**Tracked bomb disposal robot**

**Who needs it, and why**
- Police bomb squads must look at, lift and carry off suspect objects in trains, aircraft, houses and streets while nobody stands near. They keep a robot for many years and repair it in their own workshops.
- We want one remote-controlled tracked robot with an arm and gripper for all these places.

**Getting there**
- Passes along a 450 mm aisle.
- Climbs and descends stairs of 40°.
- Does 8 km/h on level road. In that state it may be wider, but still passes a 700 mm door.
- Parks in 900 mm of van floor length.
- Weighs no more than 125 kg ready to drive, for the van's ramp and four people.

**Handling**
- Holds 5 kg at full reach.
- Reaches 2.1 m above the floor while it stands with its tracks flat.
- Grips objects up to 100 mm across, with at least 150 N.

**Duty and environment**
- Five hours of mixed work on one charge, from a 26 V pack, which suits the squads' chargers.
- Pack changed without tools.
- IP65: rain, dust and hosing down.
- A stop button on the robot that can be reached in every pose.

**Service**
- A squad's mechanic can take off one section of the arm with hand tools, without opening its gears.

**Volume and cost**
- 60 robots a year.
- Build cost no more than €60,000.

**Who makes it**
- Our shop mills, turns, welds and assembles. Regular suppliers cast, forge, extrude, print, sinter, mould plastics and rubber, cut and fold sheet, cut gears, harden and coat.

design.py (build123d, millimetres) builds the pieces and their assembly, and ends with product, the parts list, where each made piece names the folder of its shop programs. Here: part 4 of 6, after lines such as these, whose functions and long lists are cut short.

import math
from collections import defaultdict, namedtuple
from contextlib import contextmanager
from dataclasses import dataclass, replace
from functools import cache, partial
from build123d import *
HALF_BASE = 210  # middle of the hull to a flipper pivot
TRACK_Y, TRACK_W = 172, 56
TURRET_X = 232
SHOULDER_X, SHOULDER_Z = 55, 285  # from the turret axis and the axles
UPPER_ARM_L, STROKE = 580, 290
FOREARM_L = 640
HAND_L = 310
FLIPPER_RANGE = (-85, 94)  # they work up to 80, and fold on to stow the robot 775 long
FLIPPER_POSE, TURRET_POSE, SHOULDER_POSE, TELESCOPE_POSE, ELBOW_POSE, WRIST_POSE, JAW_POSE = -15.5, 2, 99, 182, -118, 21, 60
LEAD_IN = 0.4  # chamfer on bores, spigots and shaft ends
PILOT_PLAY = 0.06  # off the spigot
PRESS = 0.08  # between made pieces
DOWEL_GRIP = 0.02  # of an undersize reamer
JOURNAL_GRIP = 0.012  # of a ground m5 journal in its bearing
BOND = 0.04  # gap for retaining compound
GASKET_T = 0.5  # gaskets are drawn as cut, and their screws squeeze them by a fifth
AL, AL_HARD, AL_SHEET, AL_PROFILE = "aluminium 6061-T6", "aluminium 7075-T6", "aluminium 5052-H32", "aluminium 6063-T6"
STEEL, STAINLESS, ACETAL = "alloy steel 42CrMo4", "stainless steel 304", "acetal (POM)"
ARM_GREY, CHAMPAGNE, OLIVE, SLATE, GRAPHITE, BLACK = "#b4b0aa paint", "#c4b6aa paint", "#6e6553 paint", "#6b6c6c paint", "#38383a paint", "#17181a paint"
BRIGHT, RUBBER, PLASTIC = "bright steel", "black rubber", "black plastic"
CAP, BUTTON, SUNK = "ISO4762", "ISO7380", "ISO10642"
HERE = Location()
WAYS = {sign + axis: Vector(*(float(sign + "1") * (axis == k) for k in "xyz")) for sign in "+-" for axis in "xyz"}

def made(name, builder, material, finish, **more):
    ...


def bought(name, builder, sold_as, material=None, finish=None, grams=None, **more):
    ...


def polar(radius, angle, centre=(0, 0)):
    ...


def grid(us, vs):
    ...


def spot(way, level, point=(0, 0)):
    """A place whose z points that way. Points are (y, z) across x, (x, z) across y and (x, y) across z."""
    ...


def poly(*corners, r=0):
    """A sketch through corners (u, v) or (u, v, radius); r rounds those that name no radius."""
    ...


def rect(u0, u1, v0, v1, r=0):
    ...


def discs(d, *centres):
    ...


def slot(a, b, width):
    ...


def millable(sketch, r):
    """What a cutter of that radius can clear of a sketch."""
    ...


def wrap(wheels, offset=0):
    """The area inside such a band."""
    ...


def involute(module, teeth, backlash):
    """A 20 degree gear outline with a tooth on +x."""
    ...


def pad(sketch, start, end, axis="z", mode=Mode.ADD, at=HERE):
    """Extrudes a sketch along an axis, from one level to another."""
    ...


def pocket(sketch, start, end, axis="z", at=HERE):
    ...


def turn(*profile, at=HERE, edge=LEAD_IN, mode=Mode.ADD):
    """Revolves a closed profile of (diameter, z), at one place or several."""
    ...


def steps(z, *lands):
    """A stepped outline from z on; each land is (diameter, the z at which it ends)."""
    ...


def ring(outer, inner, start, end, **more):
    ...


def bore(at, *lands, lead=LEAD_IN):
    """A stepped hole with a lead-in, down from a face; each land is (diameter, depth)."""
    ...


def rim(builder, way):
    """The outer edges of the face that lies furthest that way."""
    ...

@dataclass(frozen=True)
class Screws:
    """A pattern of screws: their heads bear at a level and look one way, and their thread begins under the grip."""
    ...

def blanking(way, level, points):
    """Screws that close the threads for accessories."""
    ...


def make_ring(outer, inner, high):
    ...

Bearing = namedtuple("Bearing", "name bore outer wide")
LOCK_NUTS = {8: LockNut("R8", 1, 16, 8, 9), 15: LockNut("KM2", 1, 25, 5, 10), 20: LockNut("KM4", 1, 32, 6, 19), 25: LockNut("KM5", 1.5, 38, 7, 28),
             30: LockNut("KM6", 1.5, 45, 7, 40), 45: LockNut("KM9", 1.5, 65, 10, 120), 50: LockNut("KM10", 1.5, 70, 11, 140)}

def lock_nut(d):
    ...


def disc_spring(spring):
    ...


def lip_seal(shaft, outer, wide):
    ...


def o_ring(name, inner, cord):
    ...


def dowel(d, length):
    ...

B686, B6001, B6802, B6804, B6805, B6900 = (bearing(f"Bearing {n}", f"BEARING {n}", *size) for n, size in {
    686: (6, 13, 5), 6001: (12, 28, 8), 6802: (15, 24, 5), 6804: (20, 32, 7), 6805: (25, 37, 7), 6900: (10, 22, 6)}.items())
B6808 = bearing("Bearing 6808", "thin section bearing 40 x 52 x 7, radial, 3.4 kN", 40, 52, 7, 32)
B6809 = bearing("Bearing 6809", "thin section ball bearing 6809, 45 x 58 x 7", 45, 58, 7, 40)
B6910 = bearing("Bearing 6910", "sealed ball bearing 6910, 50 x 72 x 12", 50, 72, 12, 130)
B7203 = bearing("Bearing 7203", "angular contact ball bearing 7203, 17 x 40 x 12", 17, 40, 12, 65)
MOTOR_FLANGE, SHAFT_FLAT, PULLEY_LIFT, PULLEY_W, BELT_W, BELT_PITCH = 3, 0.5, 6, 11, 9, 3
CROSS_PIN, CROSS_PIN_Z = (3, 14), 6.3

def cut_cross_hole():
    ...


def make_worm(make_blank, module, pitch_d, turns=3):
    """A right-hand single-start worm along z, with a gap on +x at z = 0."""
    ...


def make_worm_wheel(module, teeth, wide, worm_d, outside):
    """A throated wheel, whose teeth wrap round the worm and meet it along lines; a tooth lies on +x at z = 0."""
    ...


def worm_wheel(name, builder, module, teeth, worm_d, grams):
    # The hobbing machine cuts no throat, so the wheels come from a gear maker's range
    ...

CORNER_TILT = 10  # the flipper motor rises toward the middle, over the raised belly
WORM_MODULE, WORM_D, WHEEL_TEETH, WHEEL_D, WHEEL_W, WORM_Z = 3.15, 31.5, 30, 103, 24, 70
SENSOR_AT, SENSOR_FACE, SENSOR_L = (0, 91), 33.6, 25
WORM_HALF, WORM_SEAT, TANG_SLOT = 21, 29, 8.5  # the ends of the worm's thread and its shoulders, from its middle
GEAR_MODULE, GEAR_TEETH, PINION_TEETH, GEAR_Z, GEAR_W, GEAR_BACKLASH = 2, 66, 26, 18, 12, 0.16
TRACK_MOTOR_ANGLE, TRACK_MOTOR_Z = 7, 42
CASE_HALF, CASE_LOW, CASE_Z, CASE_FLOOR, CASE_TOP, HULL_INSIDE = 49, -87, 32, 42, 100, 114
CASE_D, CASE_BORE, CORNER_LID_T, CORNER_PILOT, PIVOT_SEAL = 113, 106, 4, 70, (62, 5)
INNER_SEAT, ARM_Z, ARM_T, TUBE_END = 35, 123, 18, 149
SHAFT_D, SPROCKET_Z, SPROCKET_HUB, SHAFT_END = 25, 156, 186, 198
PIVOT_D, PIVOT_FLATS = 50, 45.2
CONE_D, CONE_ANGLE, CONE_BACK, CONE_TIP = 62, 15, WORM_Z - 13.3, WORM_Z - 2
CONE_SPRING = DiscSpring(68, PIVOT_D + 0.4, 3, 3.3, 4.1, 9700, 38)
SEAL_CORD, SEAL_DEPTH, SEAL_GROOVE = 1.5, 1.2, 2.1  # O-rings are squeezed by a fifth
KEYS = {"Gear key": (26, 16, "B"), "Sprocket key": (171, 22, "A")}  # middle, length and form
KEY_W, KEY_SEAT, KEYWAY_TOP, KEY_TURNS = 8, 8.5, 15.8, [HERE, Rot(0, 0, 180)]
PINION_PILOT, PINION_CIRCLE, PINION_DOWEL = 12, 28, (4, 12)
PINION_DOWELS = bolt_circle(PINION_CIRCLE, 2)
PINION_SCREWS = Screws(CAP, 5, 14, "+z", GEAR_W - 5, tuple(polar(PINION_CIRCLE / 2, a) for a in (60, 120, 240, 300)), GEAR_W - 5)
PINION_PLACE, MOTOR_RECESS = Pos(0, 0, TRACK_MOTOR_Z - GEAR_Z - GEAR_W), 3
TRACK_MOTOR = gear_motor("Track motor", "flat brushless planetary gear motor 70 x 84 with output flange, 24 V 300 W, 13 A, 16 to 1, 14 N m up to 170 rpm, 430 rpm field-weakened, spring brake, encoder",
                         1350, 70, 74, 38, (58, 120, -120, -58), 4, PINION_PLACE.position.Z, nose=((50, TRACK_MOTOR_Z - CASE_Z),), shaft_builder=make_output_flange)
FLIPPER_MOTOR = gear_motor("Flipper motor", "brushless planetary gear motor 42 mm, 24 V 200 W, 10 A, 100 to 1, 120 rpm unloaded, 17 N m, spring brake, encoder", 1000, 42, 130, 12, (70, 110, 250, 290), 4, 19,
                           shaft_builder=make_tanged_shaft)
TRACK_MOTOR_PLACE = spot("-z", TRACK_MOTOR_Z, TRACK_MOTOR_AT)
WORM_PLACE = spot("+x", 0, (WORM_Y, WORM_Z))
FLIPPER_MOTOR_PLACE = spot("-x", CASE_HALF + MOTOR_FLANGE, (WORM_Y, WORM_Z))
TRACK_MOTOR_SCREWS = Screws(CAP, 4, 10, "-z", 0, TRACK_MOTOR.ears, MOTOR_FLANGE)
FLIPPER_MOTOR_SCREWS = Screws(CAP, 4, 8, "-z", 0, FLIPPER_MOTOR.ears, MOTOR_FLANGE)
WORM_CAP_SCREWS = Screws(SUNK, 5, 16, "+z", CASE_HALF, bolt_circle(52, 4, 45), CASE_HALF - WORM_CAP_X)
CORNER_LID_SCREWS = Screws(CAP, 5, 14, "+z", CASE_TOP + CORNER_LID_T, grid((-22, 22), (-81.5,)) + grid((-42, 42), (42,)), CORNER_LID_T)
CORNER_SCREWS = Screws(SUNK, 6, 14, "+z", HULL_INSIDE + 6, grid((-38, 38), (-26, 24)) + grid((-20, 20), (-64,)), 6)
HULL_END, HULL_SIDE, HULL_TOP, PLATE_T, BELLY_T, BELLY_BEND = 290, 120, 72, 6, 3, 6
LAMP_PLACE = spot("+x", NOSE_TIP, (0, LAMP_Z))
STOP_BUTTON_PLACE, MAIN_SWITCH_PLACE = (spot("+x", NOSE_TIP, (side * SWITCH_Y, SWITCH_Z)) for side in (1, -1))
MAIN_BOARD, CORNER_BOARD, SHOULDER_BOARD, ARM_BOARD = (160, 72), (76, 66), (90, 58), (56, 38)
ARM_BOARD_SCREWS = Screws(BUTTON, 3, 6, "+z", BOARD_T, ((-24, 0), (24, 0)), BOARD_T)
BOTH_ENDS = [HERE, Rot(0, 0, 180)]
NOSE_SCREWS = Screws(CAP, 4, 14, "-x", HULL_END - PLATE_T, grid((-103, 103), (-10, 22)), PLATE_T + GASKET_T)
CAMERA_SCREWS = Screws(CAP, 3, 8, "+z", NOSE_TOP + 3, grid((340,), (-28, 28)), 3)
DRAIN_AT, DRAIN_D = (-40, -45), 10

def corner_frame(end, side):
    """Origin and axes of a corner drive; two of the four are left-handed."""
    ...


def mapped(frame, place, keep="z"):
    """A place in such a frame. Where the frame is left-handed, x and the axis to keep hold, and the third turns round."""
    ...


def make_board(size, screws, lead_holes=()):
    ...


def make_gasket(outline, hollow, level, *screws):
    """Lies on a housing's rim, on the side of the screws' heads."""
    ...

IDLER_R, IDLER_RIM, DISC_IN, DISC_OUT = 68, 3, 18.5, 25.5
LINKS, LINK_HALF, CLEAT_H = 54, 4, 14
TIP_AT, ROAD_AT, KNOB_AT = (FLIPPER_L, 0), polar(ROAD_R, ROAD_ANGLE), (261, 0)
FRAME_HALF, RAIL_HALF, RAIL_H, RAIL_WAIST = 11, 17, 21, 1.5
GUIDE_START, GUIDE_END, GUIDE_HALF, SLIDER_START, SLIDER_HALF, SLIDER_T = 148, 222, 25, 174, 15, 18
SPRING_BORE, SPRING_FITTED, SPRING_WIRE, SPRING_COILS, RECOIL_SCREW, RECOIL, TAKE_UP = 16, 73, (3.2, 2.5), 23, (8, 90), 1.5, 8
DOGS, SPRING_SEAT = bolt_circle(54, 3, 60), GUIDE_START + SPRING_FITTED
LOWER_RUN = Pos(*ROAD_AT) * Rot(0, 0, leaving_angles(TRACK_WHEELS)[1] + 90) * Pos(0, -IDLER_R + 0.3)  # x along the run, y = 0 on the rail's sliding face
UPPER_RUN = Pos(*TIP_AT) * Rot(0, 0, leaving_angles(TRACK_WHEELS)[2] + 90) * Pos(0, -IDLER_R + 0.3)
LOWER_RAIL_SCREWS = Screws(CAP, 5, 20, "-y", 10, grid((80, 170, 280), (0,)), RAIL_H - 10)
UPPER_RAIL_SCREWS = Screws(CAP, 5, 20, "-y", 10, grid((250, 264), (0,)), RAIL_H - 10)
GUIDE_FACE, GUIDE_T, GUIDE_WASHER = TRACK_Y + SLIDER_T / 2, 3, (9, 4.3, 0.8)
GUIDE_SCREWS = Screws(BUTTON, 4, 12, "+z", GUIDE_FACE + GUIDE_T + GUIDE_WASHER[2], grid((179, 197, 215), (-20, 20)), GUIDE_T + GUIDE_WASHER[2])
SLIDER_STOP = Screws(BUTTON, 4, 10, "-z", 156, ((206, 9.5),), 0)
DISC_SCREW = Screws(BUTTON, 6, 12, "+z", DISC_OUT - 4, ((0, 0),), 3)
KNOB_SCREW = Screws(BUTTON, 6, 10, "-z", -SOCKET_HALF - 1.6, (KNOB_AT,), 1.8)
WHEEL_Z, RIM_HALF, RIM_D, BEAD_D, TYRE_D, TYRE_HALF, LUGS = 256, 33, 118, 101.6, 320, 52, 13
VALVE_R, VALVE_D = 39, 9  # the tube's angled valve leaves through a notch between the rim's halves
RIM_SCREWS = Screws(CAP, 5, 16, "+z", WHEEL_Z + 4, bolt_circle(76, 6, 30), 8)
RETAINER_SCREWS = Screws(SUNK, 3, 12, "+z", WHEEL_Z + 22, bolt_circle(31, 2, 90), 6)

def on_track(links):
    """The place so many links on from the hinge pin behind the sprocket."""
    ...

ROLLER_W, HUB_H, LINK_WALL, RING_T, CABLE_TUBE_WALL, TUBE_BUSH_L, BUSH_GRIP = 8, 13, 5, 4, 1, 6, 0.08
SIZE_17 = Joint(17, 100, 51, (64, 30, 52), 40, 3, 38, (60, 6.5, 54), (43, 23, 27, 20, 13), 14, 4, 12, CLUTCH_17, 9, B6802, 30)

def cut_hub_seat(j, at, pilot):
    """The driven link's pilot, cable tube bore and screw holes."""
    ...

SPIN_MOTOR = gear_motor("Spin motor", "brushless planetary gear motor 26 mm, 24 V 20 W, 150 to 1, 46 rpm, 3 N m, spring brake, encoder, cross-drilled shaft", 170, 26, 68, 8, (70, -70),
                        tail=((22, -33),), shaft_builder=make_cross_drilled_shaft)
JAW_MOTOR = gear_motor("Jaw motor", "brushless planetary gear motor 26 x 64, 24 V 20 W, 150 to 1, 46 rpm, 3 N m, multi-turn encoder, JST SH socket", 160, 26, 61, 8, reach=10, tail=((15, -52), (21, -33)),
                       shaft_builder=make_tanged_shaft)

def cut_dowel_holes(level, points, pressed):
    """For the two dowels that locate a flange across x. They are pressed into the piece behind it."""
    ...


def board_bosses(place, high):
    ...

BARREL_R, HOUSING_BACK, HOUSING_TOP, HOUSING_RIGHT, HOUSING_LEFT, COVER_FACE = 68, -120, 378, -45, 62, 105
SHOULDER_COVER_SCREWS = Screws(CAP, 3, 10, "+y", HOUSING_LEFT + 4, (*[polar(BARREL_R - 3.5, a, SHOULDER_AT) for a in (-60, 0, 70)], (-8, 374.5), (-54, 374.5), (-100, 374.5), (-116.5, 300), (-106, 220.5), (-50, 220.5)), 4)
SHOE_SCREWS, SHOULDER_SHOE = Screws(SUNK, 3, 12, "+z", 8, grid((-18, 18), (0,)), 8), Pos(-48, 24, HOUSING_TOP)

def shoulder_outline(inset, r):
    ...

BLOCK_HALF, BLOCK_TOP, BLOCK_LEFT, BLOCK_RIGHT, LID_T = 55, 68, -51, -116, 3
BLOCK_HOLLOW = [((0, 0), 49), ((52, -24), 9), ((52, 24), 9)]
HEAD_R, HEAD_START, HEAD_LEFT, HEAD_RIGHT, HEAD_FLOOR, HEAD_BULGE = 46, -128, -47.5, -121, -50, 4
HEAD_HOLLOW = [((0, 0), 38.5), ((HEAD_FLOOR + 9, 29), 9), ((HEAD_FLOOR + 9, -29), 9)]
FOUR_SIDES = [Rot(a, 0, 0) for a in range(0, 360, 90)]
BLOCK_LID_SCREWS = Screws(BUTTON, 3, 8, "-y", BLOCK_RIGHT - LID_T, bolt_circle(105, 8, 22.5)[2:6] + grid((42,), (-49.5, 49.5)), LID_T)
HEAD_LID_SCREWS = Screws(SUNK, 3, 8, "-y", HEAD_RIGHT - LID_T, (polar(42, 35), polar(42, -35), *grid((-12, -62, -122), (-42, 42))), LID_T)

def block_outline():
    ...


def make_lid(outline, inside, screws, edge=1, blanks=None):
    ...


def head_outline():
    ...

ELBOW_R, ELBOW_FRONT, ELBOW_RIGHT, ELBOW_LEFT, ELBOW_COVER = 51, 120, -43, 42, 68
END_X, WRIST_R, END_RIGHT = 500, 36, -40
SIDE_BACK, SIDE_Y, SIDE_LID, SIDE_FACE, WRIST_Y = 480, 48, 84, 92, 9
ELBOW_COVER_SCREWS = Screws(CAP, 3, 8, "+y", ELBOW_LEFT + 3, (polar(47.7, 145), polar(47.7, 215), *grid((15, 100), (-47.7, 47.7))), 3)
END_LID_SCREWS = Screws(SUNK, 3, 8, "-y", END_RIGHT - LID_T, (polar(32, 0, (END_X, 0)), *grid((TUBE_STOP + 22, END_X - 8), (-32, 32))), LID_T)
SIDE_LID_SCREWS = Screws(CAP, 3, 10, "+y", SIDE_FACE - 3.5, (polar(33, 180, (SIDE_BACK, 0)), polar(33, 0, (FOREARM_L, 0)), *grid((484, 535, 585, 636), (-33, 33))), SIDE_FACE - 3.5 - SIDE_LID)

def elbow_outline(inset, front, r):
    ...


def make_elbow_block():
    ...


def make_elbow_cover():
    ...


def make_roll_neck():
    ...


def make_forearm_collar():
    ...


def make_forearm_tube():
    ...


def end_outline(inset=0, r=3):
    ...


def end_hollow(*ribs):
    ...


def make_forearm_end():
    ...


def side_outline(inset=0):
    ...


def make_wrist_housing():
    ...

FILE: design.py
def make_wrist_lid():
    with BuildPart() as lid:
        pad(side_outline(), SIDE_LID + GASKET_T, SIDE_FACE, "y")
        chamfer(rim(lid, "+y"), 2)
        pocket(side_outline(7.5), SIDE_LID, SIDE_FACE - 2, "y")
        SIDE_LID_SCREWS.clear()
        pocket(discs(7, *SIDE_LID_SCREWS.points), SIDE_LID_SCREWS.level, SIDE_FACE, "y")
    return lid.part


made("Elbow block", make_elbow_block, AL, ARM_GREY)
made("Elbow cover", make_elbow_cover, AL, CHAMPAGNE)
made("Roll neck", make_roll_neck, AL, ARM_GREY)
made("Forearm collar", make_forearm_collar, AL, ARM_GREY)
made("Forearm tube", make_forearm_tube, AL_PROFILE, ARM_GREY)
made("Forearm end", make_forearm_end, AL, ARM_GREY)
made("Forearm end lid", partial(make_lid, end_outline, END_RIGHT, END_LID_SCREWS, edge=LEAD_IN), AL, ARM_GREY)
made("Wrist housing", make_wrist_housing, AL, ARM_GREY)
made("Wrist lid", make_wrist_lid, AL, ARM_GREY)

# ======================================================================================================
# Wrist block and gripper, from the wrist axis
# ======================================================================================================
HAND_BACK, HAND_SEAM, HAND_FRONT, HAND_HALF, HAND_RIGHT, HAND_LEFT = -58, 84, 100, 43, -40, 47
SPIN_MODULE, SPIN_TEETH, SPIN_PINION, SPIN_GEAR_W, SPIN_ANGLE, SPIN_FLOOR = 1, 52, 17, 8, 228, 66
FRONT_DOWELS = ((-31, 25.5), (29, -36))
ROTOR_LUG, ROTOR_FLOAT = (5.2, 3), 0.5  # the slip ring's rotor floats in the shaft, and a lug in a notch turns it
SLIP_RING_X, SPIN_SHAFT_X, JAW_MOTOR_X, GRIPPER_X, GRIPPER_D = 39, 53, 107, 113, 64
JAW_MODULE, JAW_WORM_D, JAW_TEETH, JAW_WHEEL_W = 1.5, 18, 24, 12
JAW_FORK_W = JAW_WHEEL_W + 0.2  # the drive link's slot for its wheel
JAW_PIVOT, GUIDE_OFFSET, JAW_LINK_L, LINK_DOWEL = (139, (JAW_WORM_D + JAW_MODULE * JAW_TEETH) / 2), (30, -14), 75, 8
JAW_WORM_BACK, JAW_WORM_SEAT, JAW_WORM_HALF, JAW_WORM_TIP, JAW_TANG_SLOT = JAW_MOTOR_X + 3.5 - JAW_PIVOT[0], GRIPPER_X + 3.2 - JAW_PIVOT[0], 10, 20.5, 7
JAW_THRUST = Bearing("Thrust bearing", 8, 16, 5)
CAMERA_WIRES_AT, CAMERA_SOCKET_D = (0, -21), 7  # the camera's stem is a plug, and slides into a sealed socket in the gripper's flange
SPIN_SENSOR_AT, SPIN_SENSOR, SPIN_MAGNET_X = polar(24.5, 140), (5, 16), 71.5
BRIDGE_X, BRIDGE_T, BRIDGE_HALF = JAW_PIVOT[0] + JAW_WORM_HALF + JAW_THRUST.wide, 9, 8.5  # holds the worm's tip
JAW_SLOT, JAW_BODY, JAW_COVER, FINGER_HALF, FINGER_INSIDE, GRIP_PAD_T = 11.1, 17, 23, 13, -19.3, 2
FINGER_L = HAND_L - JAW_PIVOT[0] - JAW_LINK_L
GROOVE_X, GROOVE_HALF, GROOVE_DEPTH = 73, 18, 6  # a vee across each finger holds pipes
DUMMY_X = 246
WRIST_HUB = spot("-y", WRIST_Y)
SPIN_MOTOR_AT = polar(SPIN_MODULE * (SPIN_TEETH + SPIN_PINION) / 2, SPIN_ANGLE)
SPIN_MOTOR_PLACE = spot("+x", SPIN_FLOOR, SPIN_MOTOR_AT) * Rot(0, 0, SPIN_ANGLE - 180)
JAW_MOTOR_PLACE = Pos(0, 0, JAW_MOTOR_X) * Rot(0, 0, 90)  # along the roll shaft
HAND_BOARD_PLACE = spot("-y", -15, (-31, 0)) * Rot(0, 0, 90)
HAND_SHOE = Pos(62, 12, HAND_HALF) * Pos(-4, 0)
HAND_LID_SCREWS = Screws(SUNK, 3, 8, "-y", HAND_RIGHT - LID_T, ((-54, 0), *grid((-30,), (-39, 39)), (0, -39), (22, 39), (62, 39), (62, 2)), LID_T)
HAND_BLANKS = blanking("+y", HAND_LEFT - 1.2, ((48, 24), (72, 16)))  # sunk, to pass the wrist housing
FRONT_SCREWS = Screws(CAP, 4, 20, "+x", HAND_FRONT - 4, ((39, 35), (39, -35), (-31, 35), (-35.5, 15)), HAND_FRONT - 4 - HAND_SEAM)
GRIPPER_SCREWS = Screws(CAP, 4, 12, "+z", GRIPPER_X + 6, grid((-11, 11), (-24, 24)), 6)
JAW_COVER_SCREWS = Screws(SUNK, 3, 10, "+z", JAW_COVER, grid((131,), (-22, 22)) + grid((156,), (-27, 27)), JAW_COVER - JAW_BODY)
GRIP_CAMERA_SCREWS = Screws(CAP, 3, 8, "+z", JAW_COVER + 3, grid((144,), (-23, 23)), 3)
FINGER_SCREWS = Screws(BUTTON, 3, 6, "+y", 7, grid((30, 54), (-8, 8)), 2)


def jaw_angle(opening):
    return math.degrees(math.asin((opening / 2 - FINGER_INSIDE + GRIP_PAD_T - JAW_PIVOT[1]) / JAW_LINK_L))


def hand_outline(front=HAND_SEAM):
    return poly((HAND_BACK, -HAND_HALF, 24), (front, -HAND_HALF), (front, HAND_HALF), (HAND_BACK, HAND_HALF, 24))


def hand_hollow():
    return rect(HAND_BACK + 7, SPIN_FLOOR - 8, 7 - HAND_HALF, HAND_HALF - 7, 9)


def make_wrist_block():
    wall = WRIST_Y - HUB_H - LINK_WALL
    ears = [tuple(place.position)[1:] for place in SPIN_MOTOR.screws.places(SPIN_MOTOR_PLACE)]
    with BuildPart() as block:
        pad(hand_outline(), HAND_RIGHT, HAND_LEFT, "y")
        bore(spot("+y", HAND_LEFT), (2 * WRIST_R + 2, HAND_LEFT - WRIST_Y + RING_T + 1))
        cut_hub_seat(SIZE_17, WRIST_HUB, HUB_H - RING_T - 1)
        pocket(hand_hollow(), HAND_RIGHT, wall, "y")
        pocket(wrap([((0, 0), 29), (ears[0], 4.2), (SPIN_MOTOR_AT, 13.3), (ears[1], 4.2)]), SPIN_FLOOR, HAND_SEAM, "x")
        pocket(millable(rect(0, HAND_LEFT - 4, -30, 30) + rect(-4, 23, 5 - HAND_HALF, 34) - discs(47), 4.2), SLIP_RING_X + 2, HAND_SEAM, "x")
        pocket(discs(7, *HAND_BLANKS.points), HAND_BLANKS.level, HAND_LEFT, "y")
        HAND_BLANKS.tap(through=HAND_BLANKS.level - (HAND_LEFT - 4))
        bore(spot("+x", SPIN_FLOOR), (42, SPIN_FLOOR - SLIP_RING_X), lead=0)
        bore(SPIN_MOTOR_PLACE, (SPIN_MOTOR.d + 0.2, SPIN_MOTOR.length + 1), lead=0)
        SPIN_MOTOR.screws.tap(SPIN_MOTOR_PLACE)
        pocket(discs(SPIN_SENSOR[0] + 0.1, SPIN_SENSOR_AT), SPIN_SHAFT_X, SPIN_FLOOR, "x")
        board_bosses(HAND_BOARD_PLACE, 6)
        HAND_LID_SCREWS.tap()
        FRONT_SCREWS.tap()
        cut_dowel_holes(HAND_SEAM, FRONT_DOWELS, pressed=True)
        SHOE_SCREWS.tap(HAND_SHOE)
    return block.part


def make_wrist_front():
    with BuildPart() as front:
        pad(rect(HAND_RIGHT - LID_T, HAND_LEFT, -HAND_HALF, HAND_HALF, 1), HAND_SEAM, HAND_FRONT, "x")
        pad(discs(GRIPPER_D + 4), HAND_FRONT, HAND_FRONT + 4, "x")
        bore(spot("+x", HAND_FRONT + 4), (B6808.outer, B6808.wide + 4), (48, 20))
        bore(spot("-x", HAND_SEAM), (B6808.outer, B6808.wide))
        pocket(millable(discs(76) - discs(58) - rect(-40, -20, -40, 40), 4.2), HAND_SEAM, HAND_FRONT - 4, "x")
        cut_dowel_holes(HAND_SEAM, FRONT_DOWELS, pressed=False)
        FRONT_SCREWS.clear(sunk=8)
    return front.part

def make_spin_shaft():
    with BuildPart() as shaft:
        turn(*steps(SPIN_SHAFT_X, (39.5, HAND_SEAM - SPIN_GEAR_W - 1), (B6808.bore, HAND_FRONT), (44, HAND_FRONT + 5), (GRIPPER_D + 4, GRIPPER_X + 2)),
             *steps(GRIPPER_X + 2, (GRIPPER_D + PILOT_PLAY, GRIPPER_X), (42, JAW_MOTOR_X), (JAW_MOTOR.d + 0.2, HAND_FRONT), (35, SPIN_SHAFT_X)))
        pocket(rect(-5, 5, -17.5, 17.5, 3.2), HAND_FRONT - 1, JAW_MOTOR_X)  # the camera's wires and the motor's plug pass here
        pocket(slot((0, -15), CAMERA_WIRES_AT, 8), JAW_MOTOR_X, GRIPPER_X)
        pocket(rect(0, B6808.bore, -ROTOR_LUG[0] / 2, ROTOR_LUG[0] / 2), SPIN_SHAFT_X, SPIN_SHAFT_X + ROTOR_LUG[1] + ROTOR_FLOAT)
        JAW_MOTOR.screws.tap(JAW_MOTOR_PLACE)
        GRIPPER_SCREWS.tap(through=GRIPPER_X - HAND_FRONT - 5)
    return shaft.part


def make_spin_gear():
    with BuildPart() as gear:
        pad(involute(SPIN_MODULE, SPIN_TEETH, GEAR_BACKLASH * SPIN_MODULE / GEAR_MODULE), 0, SPIN_GEAR_W)
        pad(discs(43.5), SPIN_GEAR_W, SPIN_GEAR_W + 1)
        bore(Pos(0, 0, SPIN_GEAR_W + 1), (B6808.bore - PRESS, SPIN_GEAR_W + 1))
    return gear.part


def make_spin_pinion():
    """Its cross pin carries the peak of 4.9 N m with 87 MPa of shear"""
    top = SPIN_MOTOR.reach
    with BuildPart() as pinion:
        pad(involute(SPIN_MODULE, SPIN_PINION, GEAR_BACKLASH * SPIN_MODULE / GEAR_MODULE), top - SPIN_GEAR_W, top)
        pad(discs(CROSS_PIN[1]), MOTOR_FLANGE + 0.5, top - SPIN_GEAR_W)
        bore(spot("-z", MOTOR_FLANGE + 0.5), (SPIN_MOTOR.shaft, top))
        cut_cross_hole()
    return pinion.part


def make_slip_ring_rotor():
    half, high = ROTOR_LUG[0] / 2 - 0.3, ROTOR_LUG[1]
    with BuildPart() as rotor:
        turn((16.5, SLIP_RING_X + 1), *steps(SLIP_RING_X + 1, (19.9, SPIN_SHAFT_X - 0.5), (35 - 2 * ROTOR_FLOAT, SPIN_SHAFT_X + 0.5)), (16.5, SPIN_SHAFT_X + 0.5), edge=0)
        pad(rect(13, 19.5, -half, half), SPIN_SHAFT_X - 0.5, SPIN_SHAFT_X + high)
    return rotor.part


def gripper_outline(back, half):
    return poly((back, -half, 0), (140, -48), (184, -19), (184, 19), (140, 48), (back, half, 0), r=8)


def jaw_pivots(side):
    return (JAW_PIVOT[0], side * JAW_PIVOT[1]), (JAW_PIVOT[0] + GUIDE_OFFSET[0], side * (JAW_PIVOT[1] + GUIDE_OFFSET[1]))


def make_gripper_body():
    along, back = spot("+x", 0), GRIPPER_X + 6
    with BuildPart() as body:
        pad(gripper_outline(back, GRIPPER_D / 2 + 0.5), -JAW_BODY, JAW_BODY)
        reliefs = discs(10.4, *grid((BRIDGE_X - 4.6,), (5.2 - JAW_SLOT, JAW_SLOT - 5.2)))  # let the thrust bearing lie flat
        pocket(rect(back, BRIDGE_X, -JAW_SLOT, JAW_SLOT, 5.2) + reliefs + rect(BRIDGE_X + BRIDGE_T, 200, -JAW_SLOT, JAW_SLOT, 5.2), -60, 60, "y")
        for start, end in ((-60, -BRIDGE_HALF), (BRIDGE_HALF, 60)):
            pocket(rect(back, 200, -JAW_SLOT, JAW_SLOT, 5.2), start, end, "y")
        turn((0, GRIPPER_X - 2.8), (26, GRIPPER_X - 2.8), (26, GRIPPER_X), (GRIPPER_D, GRIPPER_X), (GRIPPER_D, back, 0), (0, back), at=along)
        bore(spot("-x", GRIPPER_X - 2.8), (B6900.outer, 15))
        bore(spot("-x", BRIDGE_X - 1), (B686.outer, B686.wide + 1.8), (10, BRIDGE_T + 1), lead=0)
        for side in (1, -1):
            for pivot, d in zip(jaw_pivots(side), (6, 4)):
                bore(Pos(*pivot, JAW_BODY), (d - DOWEL_GRIP, 2 * JAW_BODY))
        GRIPPER_SCREWS.clear(along)
        pocket(discs(CAMERA_SOCKET_D, CAMERA_WIRES_AT), GRIPPER_X, back, "x")
        JAW_COVER_SCREWS.tap(FOUR_SIDES[::2], through=JAW_BODY - JAW_SLOT)
    return body.part


def make_gripper_cover():
    with BuildPart() as cover:
        pad(gripper_outline(GRIPPER_X + 12, 26), JAW_BODY, JAW_COVER)
        chamfer(rim(cover, "+z"), 1.5)
        JAW_COVER_SCREWS.clear()
        GRIP_CAMERA_SCREWS.tap(through=JAW_COVER - JAW_BODY)
    return cover.part


def make_gripper_camera():
    back = GRIPPER_SCREWS.level
    with BuildPart() as camera:
        pad(poly((132, JAW_COVER), (176, JAW_COVER), (176, 50), (156, 52), (154, 62), (134, 62), r=1), -18, 18, "y")
        pad(rect(139, 149, -27, 27, 3), JAW_COVER, JAW_COVER + 3)
        pad(poly((back, JAW_BODY + 0.5), (back + 5.5, JAW_BODY + 0.5), (back + 5.5, JAW_COVER + 1), (133, JAW_COVER + 1), (133, JAW_COVER + 8), (back, JAW_COVER + 8, 4)), -5, 5, "y")
        ring(4.4, 0, GRIPPER_X + 2, back + 1, at=spot("+x", 0, (0, -CAMERA_WIRES_AT[1])))
        turn((0, 0), (22, 0), (22, 6), (17, 6), (14, 3), (0, 4), at=spot("+x", 176, (0, 37)), edge=0)
        GRIP_CAMERA_SCREWS.clear()
    return camera.part


def make_camera_socket():
    with BuildPart() as socket:
        turn((0, 0), (CAMERA_SOCKET_D - BOND, 0), (CAMERA_SOCKET_D - BOND, 6), (4.45, 6), (4.45, 2), (0, 2))
    return socket.part


def make_jaw_worm_blank():
    with BuildPart() as blank:
        turn((0, JAW_WORM_BACK), *steps(JAW_WORM_BACK, (B6900.bore + JOURNAL_GRIP, JAW_WORM_SEAT), (13, -JAW_WORM_HALF), (JAW_WORM_D + 2 * JAW_MODULE, JAW_WORM_HALF), (JAW_THRUST.bore, JAW_WORM_TIP - B686.wide),
                                        (B686.bore + JOURNAL_GRIP, JAW_WORM_TIP)), (0, JAW_WORM_TIP))
        pocket(rect(-6, 6, -2.05, 2.05), JAW_WORM_BACK, JAW_WORM_BACK + JAW_TANG_SLOT)  # takes the motor's tang
    return blank.part


def make_jaw_worm_wheel():
    teeth = make_worm_wheel(JAW_MODULE, JAW_TEETH, JAW_WHEEL_W, JAW_WORM_D, JAW_MODULE * (JAW_TEETH + 2))
    with BuildPart() as wheel:
        add(teeth)
        bore(Pos(0, 0, JAW_WHEEL_W / 2), (6.04, JAW_WHEEL_W))
        pocket(discs(4 - DOWEL_GRIP, polar(LINK_DOWEL, -90 / JAW_TEETH)), -JAW_WHEEL_W, JAW_WHEEL_W)
    return wheel.part


def make_drive_link():
    half = JAW_SLOT - 0.1
    with BuildPart() as link:
        pad(wrap([((0, 0), 12), ((26, 0), 5)]) + slot((0, 0), (JAW_LINK_L, 0), 10), -half, half)
        pocket(rect(-20, 24, -JAW_FORK_W / 2, JAW_FORK_W / 2, 3.2) + rect(JAW_LINK_L - 9, 90, -4.05, 4.05, 3.2) + slot((34, 0), (56, 0), 8), -15, 15, "y")
        for x, d in ((0, 6.04), (LINK_DOWEL, 4 - DOWEL_GRIP), (JAW_LINK_L, 4 - DOWEL_GRIP)):
            bore(Pos(x, 0, half), (d, 2 * half))
    return link.part


def make_guide_link():
    with BuildPart() as link:
        pad(slot((0, 0), (JAW_LINK_L, 0), 8), -4, 4)
        pad(discs(8), 0.1 - JAW_SLOT, JAW_SLOT - 0.1)
        pocket(discs(4.04, (0, 0), (JAW_LINK_L, 0)), -JAW_SLOT, JAW_SLOT)
    return link.part


def make_finger():
    vee = (GROOVE_X - GROOVE_HALF, FINGER_INSIDE), (GROOVE_X, FINGER_INSIDE + GROOVE_DEPTH, 3), (GROOVE_X + GROOVE_HALF, FINGER_INSIDE)
    with BuildPart() as finger:
        pad(poly((10, 5), (10, -5), (24, FINGER_INSIDE), *vee, (FINGER_L, FINGER_INSIDE), (FINGER_L, FINGER_INSIDE + 6, 2), (62, 5)), -FINGER_HALF, FINGER_HALF)
        pad(slot((0, 0), (16, 0), 10), -4, 4)
        pocket(rect(0, GUIDE_OFFSET[0] + 8, -4.05, 4.05, 3.2), FINGER_INSIDE, -6.5, "y")
        pocket(discs(4.04), -4, 4)
        bore(Pos(*GUIDE_OFFSET, FINGER_HALF), (4 - DOWEL_GRIP, 2 * FINGER_HALF))
        FINGER_SCREWS.tap()
    return finger.part


def make_finger_plate():
    with BuildPart() as plate:
        pad(rect(24, 60, -12.5, 12.5, 2) - discs(3.4, *FINGER_SCREWS.points), 5, 7, "y")
    return plate.part


def make_grip_pad():
    with BuildPart() as rubber:
        pad(rect(GUIDE_OFFSET[0] + 3, GROOVE_X - GROOVE_HALF - 1, -FINGER_HALF, FINGER_HALF, 2), FINGER_INSIDE - GRIP_PAD_T, FINGER_INSIDE, "y")
    return rubber.part


def make_groove_pad():
    with BuildPart() as rubber:  # x runs up one flank from the root of the vee
        pad(rect(2, GROOVE_HALF, -FINGER_HALF, FINGER_HALF, 2), -GRIP_PAD_T, 0, "y")
    return rubber.part


def make_dummy():
    rings = [land for z in range(-90, 10, 20) for land in ((JAW_POSE - 8, z + 4), (JAW_POSE, z + 20))]
    with BuildPart() as dummy:
        turn((0, -90), *steps(-90, *rings, (JAW_POSE, FINGER_HALF), (JAW_POSE + 6, 22)), (44, 32), *steps(32, (26, 42), (12, 52), (17, 146), (9, 156), (5, 174)), (0, 174), edge=0)
        pocket(Sketch() + [Rot(0, 0, a + 22.5) * rect(JAW_POSE / 2 - 3.5, JAW_POSE, -2, 2) for a in range(0, 360, 45)], -90, 10)
    return dummy.part


made("Wrist block", make_wrist_block, AL, ARM_GREY)
made("Wrist block lid", partial(make_lid, hand_outline, HAND_RIGHT, HAND_LID_SCREWS, edge=LEAD_IN), AL, ARM_GREY)
made("Wrist front", make_wrist_front, AL, ARM_GREY)
made("Hand board", partial(make_board, ARM_BOARD, ARM_BOARD_SCREWS), "FR4", "green plastic")
made("Spin shaft", make_spin_shaft, AL_HARD, SLATE)
made("Spin gear", make_spin_gear, STEEL, BRIGHT)
made("Spin pinion", make_spin_pinion, STEEL, BRIGHT)
made("Gripper body", make_gripper_body, AL_HARD, GRAPHITE)
made("Gripper cover", make_gripper_cover, AL, GRAPHITE)
made("Jaw worm", partial(make_worm, make_jaw_worm_blank, JAW_MODULE, JAW_WORM_D), STEEL, "nickel")
worm_wheel("Jaw worm wheel", make_jaw_worm_wheel, JAW_MODULE, JAW_TEETH, JAW_WORM_D, 92)
made("Drive link", make_drive_link, AL_HARD, GRAPHITE)
made("Guide link", make_guide_link, AL_HARD, GRAPHITE)
made("Finger", make_finger, AL_HARD, GRAPHITE)
made("Finger plate", make_finger_plate, AL_SHEET, BLACK)
made("Grip pad", make_grip_pad, "rubber NBR", RUBBER)
made("Groove pad", make_groove_pad, "rubber NBR", RUBBER)
# Covers of the arm: outline and hollow of the rim, its level, and the screws
COVERS = {"Shoulder cover": (partial(shoulder_outline, 0, 8), partial(shoulder_outline, 7, 8.5), HOUSING_LEFT, SHOULDER_COVER_SCREWS),
          "Shoulder block lid": (block_outline, partial(wrap, BLOCK_HOLLOW), BLOCK_RIGHT, BLOCK_LID_SCREWS),
          "Arm head lid": (head_outline, partial(wrap, HEAD_HOLLOW), HEAD_RIGHT, HEAD_LID_SCREWS),
          "Elbow cover": (partial(elbow_outline, 0, ELBOW_FRONT, 1), partial(elbow_outline, 6.5, ELBOW_FRONT - 9, 5.5), ELBOW_LEFT, ELBOW_COVER_SCREWS),
          "Forearm end lid": (end_outline, end_hollow, END_RIGHT, END_LID_SCREWS),
          "Wrist lid": (side_outline, partial(side_outline, 7.5), SIDE_LID, SIDE_LID_SCREWS),
          "Wrist block lid": (hand_outline, hand_hollow, HAND_RIGHT, HAND_LID_SCREWS)}
for cover_name, cover_rim in COVERS.items():
    made(f"{cover_name} gasket", partial(make_gasket, *cover_rim), "rubber EPDM", RUBBER)
THRUST_BEARING = "thrust ball bearing F8-16M, 8 x 16 x 5"
bought("Thrust bearing shaft washer", partial(make_ring, JAW_THRUST.outer - 0.2, JAW_THRUST.bore, JAW_THRUST.wide - 1.5), THRUST_BEARING, "stainless steel", BRIGHT, 2.6)
bought("Thrust bearing housing washer", partial(make_ring, JAW_THRUST.outer, JAW_THRUST.bore + 0.2, 1.5), THRUST_BEARING, "stainless steel", BRIGHT, 1.4)
bought("Camera socket", make_camera_socket, "sealed push-in feed-through socket 7 mm, 5 poles, IP67, with solder cups", "PA6", PLASTIC, 0.4)
bought("Spin magnet ring", partial(make_ring, 49, 39.5 + BOND, 3), "magnet ring 49 x 39.5 x 3 for an absolute angle sensor", "steel", "blackened steel", 12)
bought("Spin angle sensor", partial(make_ring, SPIN_SENSOR[0], 0, SPIN_SENSOR[1]), "absolute magnetic angle sensor, 5 mm barrel, 3.3 V, with lead", "stainless steel", BRIGHT, 3)
SLIP_RING = "double-sided hollow pancake slip ring 42 x 13 with drive lug, 12 ways, 2 A, one screened pair for 100 Mbit/s"
bought("Slip ring stator", partial(make_ring, 42 - BOND, 20, 13), SLIP_RING, "PA6", PLASTIC, 22)
bought("Slip ring rotor", make_slip_ring_rotor, SLIP_RING, "PA6", "brass", 12)
bought("Gripper camera", make_gripper_camera, "sealed colour camera with lamp 24 V 2 W, IP67, with push-in plug", "aluminium", GRAPHITE, 70)
bought("Practice dummy", make_dummy, "inert practice dummy, solid resin", "resin", "#33352a paint", 300, prop=True)


# ======================================================================================================
# Where the links stand
# ======================================================================================================
CORNERS = {"front left": (1, 1), "front right": (1, -1), "rear left": (-1, 1), "rear right": (-1, -1)}
CLEAT_SEAT = Pos(LINK_HALF, 0) * spot("+x", 0)


def flipper_frame(end, side):
    c, s = polar(1, FLIPPER_POSE)
    return Vector(end * HALF_BASE, 0, 0), Vector(end * c, 0, s), Vector(-end * s, 0, c), Vector(0, side, 0)


RIDE_HEIGHT = -min((Rot(0, 0, FLIPPER_POSE) * on_track(k + 0.5) * Pos(LINK_HALF + CLEAT_H, edge)).position.Y for k in range(LINKS) for edge in (-5.5, 5.5))
HULL = Pos(0, 0, RIDE_HEIGHT) * Rot(0, 0, -90)
TURRET_BASE = HULL * Pos(TURRET_X, 0)
TURRET = TURRET_BASE * Rot(0, 0, TURRET_POSE)
UPPER_ARM = TURRET * Pos(SHOULDER_X, 0, SHOULDER_Z) * Rot(0, -SHOULDER_POSE, 0)
HEAD = UPPER_ARM * Pos(UPPER_ARM_L + TELESCOPE_POSE, 0)
FOREARM = HEAD * Rot(0, -ELBOW_POSE, 0)
HAND = FOREARM * Pos(FOREARM_L, 0) * Rot(0, -WRIST_POSE, 0)

# ======================================================================================================
# Assembly: each step gives copies their place, their body and the way that they come from
# ======================================================================================================
PLACES, BODIES, TIES = defaultdict(list), defaultdict(list), {}
JOINS, JOINTS, COUPLES, LOOPS, DRIVES, STOPS, SPRINGS, ORDER, HARNESSES = ([] for _ in range(9))
benches = [ORDER]
CLEAR = 700  # a straight move that leaves any part of the robot


def point(frame, *xyz):
    return [round(v, 3) for v in (frame * Pos(*xyz or (0, 0, 0))).position]


def way(frame, *direction):
    """A direction of a frame, by name or by its components."""
    local = WAYS[direction[0]] if len(direction) == 1 else Vector(direction).normalized()
    return [round(v, 6) for v in (frame * Pos(local)).position - frame.position]


def copy_of(name, place, body):
    PLACES[name].append(place)
    BODIES[body].append(f"{name}-{len(PLACES[name])}")
    return BODIES[body][-1]


def step(copies, come=None, **more):
    benches[-1].append({"put": list(copies), **({"from": come, "travel": CLEAR} if come else {}), **more})


def put(name, places, body, come=None, **more):
    """come: a direction, or the name of one of the first copy's own."""
    many = isinstance(places, list)
    copies = [copy_of(name, place, body) for place in (places if many else [places])]
    step(copies, way(places[0] if many else places, come) if isinstance(come, str) else come, **more)
    return copies if many else copies[0]


def moves(*legs):
    """A way out in several straight moves, each (direction, distance)."""
    return [[round(v * distance, 4) for v in direction] for direction, distance in legs]


@contextmanager
def bench(name, come=None, **more):
    """A group that is built aside, then fitted."""
    benches.append([])
    yield
    ORDER.append({"group": name, "steps": benches.pop()})
    step(["@" + name], come, **more)


def drive_in(screws, frames, body, **more):
    # Flanges that have no gasket get anaerobic sealant; like the thread locker, it is not listed as a join
    for frame in frames if isinstance(frames, list) else [frames]:
        put(screws.name, screws.places(frame), body, "+z", **more)


def join(kind, copy, *others):
    JOINS.extend([other, copy, kind] for other in others)


def fit_bearing(unit, place, inner_body, outer_body, come):
    rings = copy_of(f"{unit.name} inner ring", place, inner_body), copy_of(f"{unit.name} outer ring", place, outer_body)
    step(rings, way(place, come))
    return rings


def seat_bearings(shaft, housing, *pairs):
    # Shafts are k5 and bores H7 to K7, and shoulders, nuts and lids locate the rings; the seats are drawn at their nominal size and called pressed
    join("press", shaft, *[inner for inner, _ in pairs])
    join("press", housing, *[outer for _, outer in pairs])


def hinge(name, on, moved, frame, axis="+z", span=None, pose=0):
    JOINTS.append({"name": name, "type": "hinge", "on": on, "moves": moved, "at": point(frame), "axis": way(frame, axis), **({"range": [round(v - pose, 2) for v in span]} if span else {})})


def couple(follower, driver, between, **more):
    COUPLES.append({"follows": follower, "drive": driver, "between": list(between), **more})


def powered(joint, by, rated, peak, speed, brake=True):
    DRIVES.append({"joint": joint, "by": list(by), "rated": rated, "peak": peak, "speed": speed, "brake": brake})


def fit_motor(motor, place, on, name, come="+z", turned=0):
    parts = copy_of(f"{motor.name} case", place, on), copy_of(f"{motor.name} shaft", place * Rot(0, 0, turned), name)
    step(parts, way(place, come))
    hinge(name, on, name, place)
    return parts


def build_hull():
    ends = [HULL * end for end in BOTH_ENDS]
    belly = put("Belly", HULL, "hull")
    walls = [put("End wall", end, "hull", "+x") for end in ends]
    join("weld", belly, *walls)  # TIG, all round, in a jig; the rim, the pilot bores and all screw holes are machined afterwards
    for end in ends:
        side = put("Hull side", end, "hull", "+y")
        join("weld", side, belly, *walls, put("Tray ledge", end, "hull", "+z"))
    for name, end, switches in zip(("Nose", "Tail"), ends, ({"Stop button": STOP_BUTTON_PLACE}, {"Stop button": STOP_BUTTON_PLACE, "Main switch": MAIN_SWITCH_PLACE})):
        put("Drain plug", end * spot("+y", HULL_SIDE, DRAIN_AT), "hull", "+z")
        with bench(name.lower(), way(end, "+x")):
            put(name, end, "hull")
            fit_through_wall("Drive lamp", end * LAMP_PLACE, "hull", 26, 10)
            for switch, place in switches.items():
                fit_through_wall(switch, end * place, "hull", 16, 10)
            put("Drive camera", end, "hull", "+z")
            drive_in(CAMERA_SCREWS, end, "hull")
            put("Nose gasket", end, "hull", "-x")
        put(NOSE_SCREWS.name, NOSE_SCREWS.places(end), "hull", path=moves((way(end, "-x"), 30), (way(end, "+z"), CLEAR)))


def build_corner_drive(corner, end, side):
    at = lambda place, keep="z": HULL * mapped(corner_frame(end, side), place, keep)
    on_axle = lambda z: at(Pos(0, 0, z))
    flipper, worm_body, hand = f"{corner} flipper", f"{corner} worm", end * side
    with bench(f"{corner} drive", path=moves((way(HULL, 0, -side, 0), 35.4), (way(HULL, "+z"), CLEAR))):
        case = put("Corner case" if hand > 0 else "Corner case mirrored", on_axle(0), "hull")
        worm_place = at(WORM_PLACE)
        far = fit_bearing(B7203, worm_place * Pos(0, 0, -WORM_SEAT - B7203.wide), worm_body, "hull", "+z")
        with bench(f"{corner} clutch", way(on_axle(0), "+z")):
            clocked = lambda z: HULL * mapped(flipper_frame(end, side), Pos(0, 0, z))
            tube = put("Pivot tube", clocked(0), flipper)
            join("glue", tube, put("Flipper magnet ring", on_axle(87), flipper, "+z"))
            wheel = put("Flipper worm wheel", at(Pos(0, 0, WORM_Z) * Rot(0, 0, -90)), flipper, "-z")
            put("Clutch cone", clocked(0), flipper, "-z")
            put(disc_spring(CONE_SPRING), on_axle(CONE_BACK - CONE_SPRING.high), flipper, "-z")
            put(lock_nut(PIVOT_D), on_axle(CONE_BACK - CONE_SPRING.high - LOCK_NUTS[PIVOT_D].high), flipper, "-z")
            inner = fit_bearing(B6809, on_axle(INNER_SEAT), flipper, "hull", "-z")
            outer = fit_bearing(B6910, on_axle(CASE_TOP), flipper, "hull", "+z")
        with bench(worm_body, way(worm_place, "+z"), travel=100, lead=round(math.pi * WORM_MODULE, 4), at=point(worm_place)):
            worm = put("Flipper worm", worm_place, worm_body)
            near = fit_bearing(B7203, worm_place * Pos(0, 0, WORM_SEAT), worm_body, "hull", "+z")
        join("press", case, put("Sealing cap", worm_place * Pos(0, 0, -CASE_HALF), "hull", "-z"))
        put("Worm shim", worm_place * Pos(0, 0, WORM_SEAT + B7203.wide), "hull", "+z")
        put("Worm cap", worm_place, "hull", "+z")
        drive_in(WORM_CAP_SCREWS, worm_place, "hull")
        worm_motor = fit_motor(FLIPPER_MOTOR, at(FLIPPER_MOTOR_PLACE), "hull", worm_body, "-z")
        put(FLIPPER_MOTOR_SCREWS.name, [at(p) for p in FLIPPER_MOTOR_SCREWS.places(FLIPPER_MOTOR_PLACE)], "hull", "+z")
        lid = put("Corner lid", on_axle(0) * Rot(0, 0, 90 - 90 * hand), "hull", "+z")
        put(CORNER_LID_SCREWS.name, [at(p) for p in CORNER_LID_SCREWS.places()], "hull", "+z")
        put(o_ring("Screw seal", CORNER_SCREWS.d, SEAL_CORD), [at(p) for p in CORNER_SCREWS.places(down=CORNER_SCREWS.grip + SEAL_DEPTH / 2)], "hull", "+z")
        put(o_ring("Corner seal", CORNER_PILOT, SEAL_CORD), on_axle(HULL_INSIDE - SEAL_DEPTH / 2), "hull", "+z")
        join("press", lid, put(lip_seal(PIVOT_D, *PIVOT_SEAL), on_axle(HULL_INSIDE), "hull", "+z"))
        join("glue", case, put("Flipper angle sensor", at(spot("+y", SENSOR_FACE, SENSOR_AT)), "hull", "+z"))
        tooth = (180 - CORNER_TILT - FLIPPER_POSE - TRACK_MOTOR_ANGLE) % (360 / GEAR_TEETH)  # of the gear, past the line of centres
        mesh = hand * ((180 + tooth * GEAR_TEETH) / PINION_TEETH - TRACK_MOTOR_ANGLE)
        track_motor = fit_motor(TRACK_MOTOR, at(TRACK_MOTOR_PLACE), "hull", f"{corner} pinion", "-z", mesh)
        put(TRACK_MOTOR_SCREWS.name, [at(p) for p in TRACK_MOTOR_SCREWS.places(TRACK_MOTOR_PLACE)], "hull", "+z")
        on_flange = at(TRACK_MOTOR_PLACE) * PINION_PLACE * Rot(0, 0, mesh)
        join("press", track_motor[1], *put(dowel(*PINION_DOWEL), [on_flange * Pos(*p, -PINION_DOWEL[1] / 2) for p in PINION_DOWELS], f"{corner} pinion", "+z"))
        pinion = put("Drive pinion", on_flange, f"{corner} pinion", "+z")
        drive_in(PINION_SCREWS, on_flange, f"{corner} pinion")
    put(CORNER_SCREWS.name, [at(p) for p in CORNER_SCREWS.places()], "hull", "+z")
    stick_mounts(f"Hull side-{1 if side > 0 else 2}", HULL, "hull", "+z", **{f"{corner} wall": spot("-y" if side > 0 else "+y", side * HULL_INSIDE, (end * 165, 65))})
    seat_bearings(tube, case, inner)
    seat_bearings(tube, lid, outer)
    seat_bearings(worm, case, far, near)
    hinge(flipper, "hull", flipper, HULL * Pos(end * HALF_BASE, side * ARM_Z), "-y" if end > 0 else "+y", FLIPPER_RANGE, FLIPPER_POSE)
    couple(worm_body, flipper, (worm, wheel), ratio=-WHEEL_TEETH)
    powered(flipper, worm_motor, 200, 260, 24)  # at a friction of 0.12 the worm passes 43%, which gives 220 N m; the motor's brake holds it
    return tube, pinion, track_motor


def build_drive_shaft(corner, end, side, tube, pinion, track_motor):
    flipper, track = f"{corner} flipper", f"{corner} track"
    on_shaft = lambda z: HULL * mapped(flipper_frame(end, side), Pos(0, 0, z))
    inward, upward = way(HULL, 0, -side, 0), way(HULL, "+z")
    inner = copy_of(f"{B6805.name} inner ring", on_shaft(INNER_SEAT), track), copy_of(f"{B6805.name} outer ring", on_shaft(INNER_SEAT), flipper)
    step(inner, path=moves((inward, 38), (upward, CLEAR)))
    outer = fit_bearing(B6805, on_shaft(TUBE_END - 12), track, flipper, "+z")
    shaft = put("Drive shaft", on_shaft(0), track, "+z")
    seat_bearings(shaft, tube, inner, outer)
    join("press", tube, put(lip_seal(28, 37, 4), on_shaft(TUBE_END - 4), flipper, "+z"))
    for key, (middle, *_) in KEYS.items():  # tapped into P9 keyways, drawn at their nominal size
        for seat in (on_shaft(middle) * turned * Pos(KEY_SEAT, 0) for turned in KEY_TURNS):
            join("press", shaft, put(key, seat, track, path=moves((way(seat, "+x"), 10), (inward, 4), (upward, CLEAR))))
    gear = put("Drive gear", on_shaft(GEAR_Z), track, path=moves((inward, 24), (upward, CLEAR)))
    join("snap", shaft, put("Circlip 25", on_shaft(GEAR_Z - 1.2), track, path=moves((inward, 10), (upward, CLEAR))))
    hinge(track, "hull", track, HULL * Pos(end * HALF_BASE, side * TRACK_Y), "+y")
    couple(f"{corner} pinion", track, (pinion, gear), ratio=side * GEAR_TEETH / PINION_TEETH)
    powered(track, track_motor, 34, 70, 990)


def build_idler(name, place, frame, on):
    seats = [place * flip * Pos(0, 0, FRAME_HALF - B6001.wide) for flip in FOUR_SIDES[::2]]
    first = fit_bearing(B6001, seats[0], name, on, "+z")
    axle = put("Idler axle", place, name, "+z")
    put("Idler spacer", place * Pos(0, 0, B6001.wide - FRAME_HALF), name, "-z")
    seat_bearings(axle, frame, first, fit_bearing(B6001, seats[1], name, on, "+z"))
    for flip in FOUR_SIDES[::2]:
        disc = put("Idler disc", place * flip, name, "+z")
        tyre = put("Idler tyre", place * flip * Pos(0, 0, DISC_IN), name, "+z")
        join("glue", disc, tyre)
        drive_in(DISC_SCREW, place * flip, name)
    hinge(name, on, name, place)
    return tyre

def build_flipper(corner, end, side):
    flipper, track = f"{corner} flipper", f"{corner} track"
    at = lambda place=HERE: HULL * mapped(flipper_frame(end, side), place)
    middle = lambda place=HERE: HULL * mapped(flipper_frame(end, side), Pos(0, 0, TRACK_Y), keep="y") * place
    arm = put("Flipper arm", at(), flipper, "+z")
    put(lock_nut(45), at(Pos(0, 0, ARM_Z + ARM_T)), flipper, "+z")
    sprocket = put("Sprocket", at(Pos(0, 0, TRACK_Y)), track, "+z")
    put(lock_nut(SHAFT_D), at(Pos(0, 0, SPROCKET_HUB)), track, "+z")
    join("press", sprocket, *put(dowel(8, 24), [at(Pos(*dog, SPROCKET_HUB - 12)) for dog in DOGS], track, "+z"))
    sprung = f"{corner} frame"
    with bench(sprung, way(at(), "+x")):
        frame = put("Flipper frame", middle(), sprung)
        for rail, run, screws in (("Lower rail", LOWER_RUN, LOWER_RAIL_SCREWS), ("Upper rail", UPPER_RUN, UPPER_RAIL_SCREWS)):
            put(rail, middle(run), sprung, "-y")
            drive_in(screws, middle(run), sprung)
        JOINTS.append({"name": f"{corner} tensioner", "type": "slide", "on": flipper, "moves": sprung, "at": point(middle(), GUIDE_END, 0, 0), "axis": way(at(), "+x"), "range": [-RECOIL, 0]})
        tyres = {f"{corner} {name}": build_idler(f"{corner} {name}", middle(Pos(*centre)), frame, sprung) for name, centre in (("idler", TIP_AT), ("road wheel", ROAD_AT))}
        put("Tension slider", at(Pos(0, 0, TRACK_Y)), sprung, "-x")
        stop = put("Recoil screw", middle(spot("+x", GUIDE_START + RECOIL)), sprung, "-z")
        spring = put("Tension spring", middle(spot("+x", GUIDE_START)), sprung, "-z")
        put("Knob pin", at(Pos(*KNOB_AT, TRACK_Y)), sprung, "+z")
        put("Washer M6", at(Pos(*KNOB_AT, TRACK_Y + KNOB_SCREW.level)), sprung, "-z")
        drive_in(KNOB_SCREW, at(Pos(0, 0, TRACK_Y)), sprung)
    put("Guide plate", at(), flipper, "+z")
    put("Guide washer", GUIDE_SCREWS.places(at(), GUIDE_WASHER[2]), flipper, "+z")
    drive_in(GUIDE_SCREWS, at(), flipper)
    drive_in(SLIDER_STOP, at(), flipper, travel=100)
    chain = put("Track chain", middle(), flipper, in_place="threaded")
    join("overmould", chain, *put("Cleat", [middle(on_track(k + 0.5) * CLEAT_SEAT) for k in range(LINKS)], flipper, way(at(), "+z")))
    SPRINGS.append({"copy": spring, "from": [flipper, point(middle(), GUIDE_START, 0, 0)], "to": [sprung, point(middle(), SPRING_SEAT, 0, 0)]})
    STOPS.extend({"joint": f"{corner} tensioner", "at": end_at, "between": pair} for end_at, pair in ((-RECOIL, [stop, arm]), (0, [tyres[f"{corner} idler"], chain])))
    for name, tyre in tyres.items():
        couple(name, track, (tyre, sprocket), belt=chain)


def build_wheel(corner, end, side):
    track = f"{corner} track"
    at = lambda z=0: HULL * mapped(flipper_frame(end, side), Pos(0, 0, z))
    with bench(f"{corner} wheel", way(at(), "+z")):
        put("Wheel hub", at(), track)
        put("Rim half", at(WHEEL_Z) * Rot(180, 0, 0), track, "-z")
        tyre = put("Tyre", at(WHEEL_Z) * Rot(90 + 90 * side, 0, 0), track, way(at(), "+z"))
        valve = put("Tyre valve", at(WHEEL_Z) * Pos(VALVE_R, 0), track, "+z")
        half = put("Rim half", at(WHEEL_Z), track, "+z")
        drive_in(RIM_SCREWS, at(), track)
        # Air presses the beads on the rim, and the inner tube's valve into its notch
        join("press", half, tyre, valve)
    put("Retainer plate", at(), track, "+z")
    drive_in(RETAINER_SCREWS, at(), track)
    put("Wedge lock washer", at(RETAINER_SCREWS.level), track, "+z")
    put("Wheel retainer", at(), track, "+z")
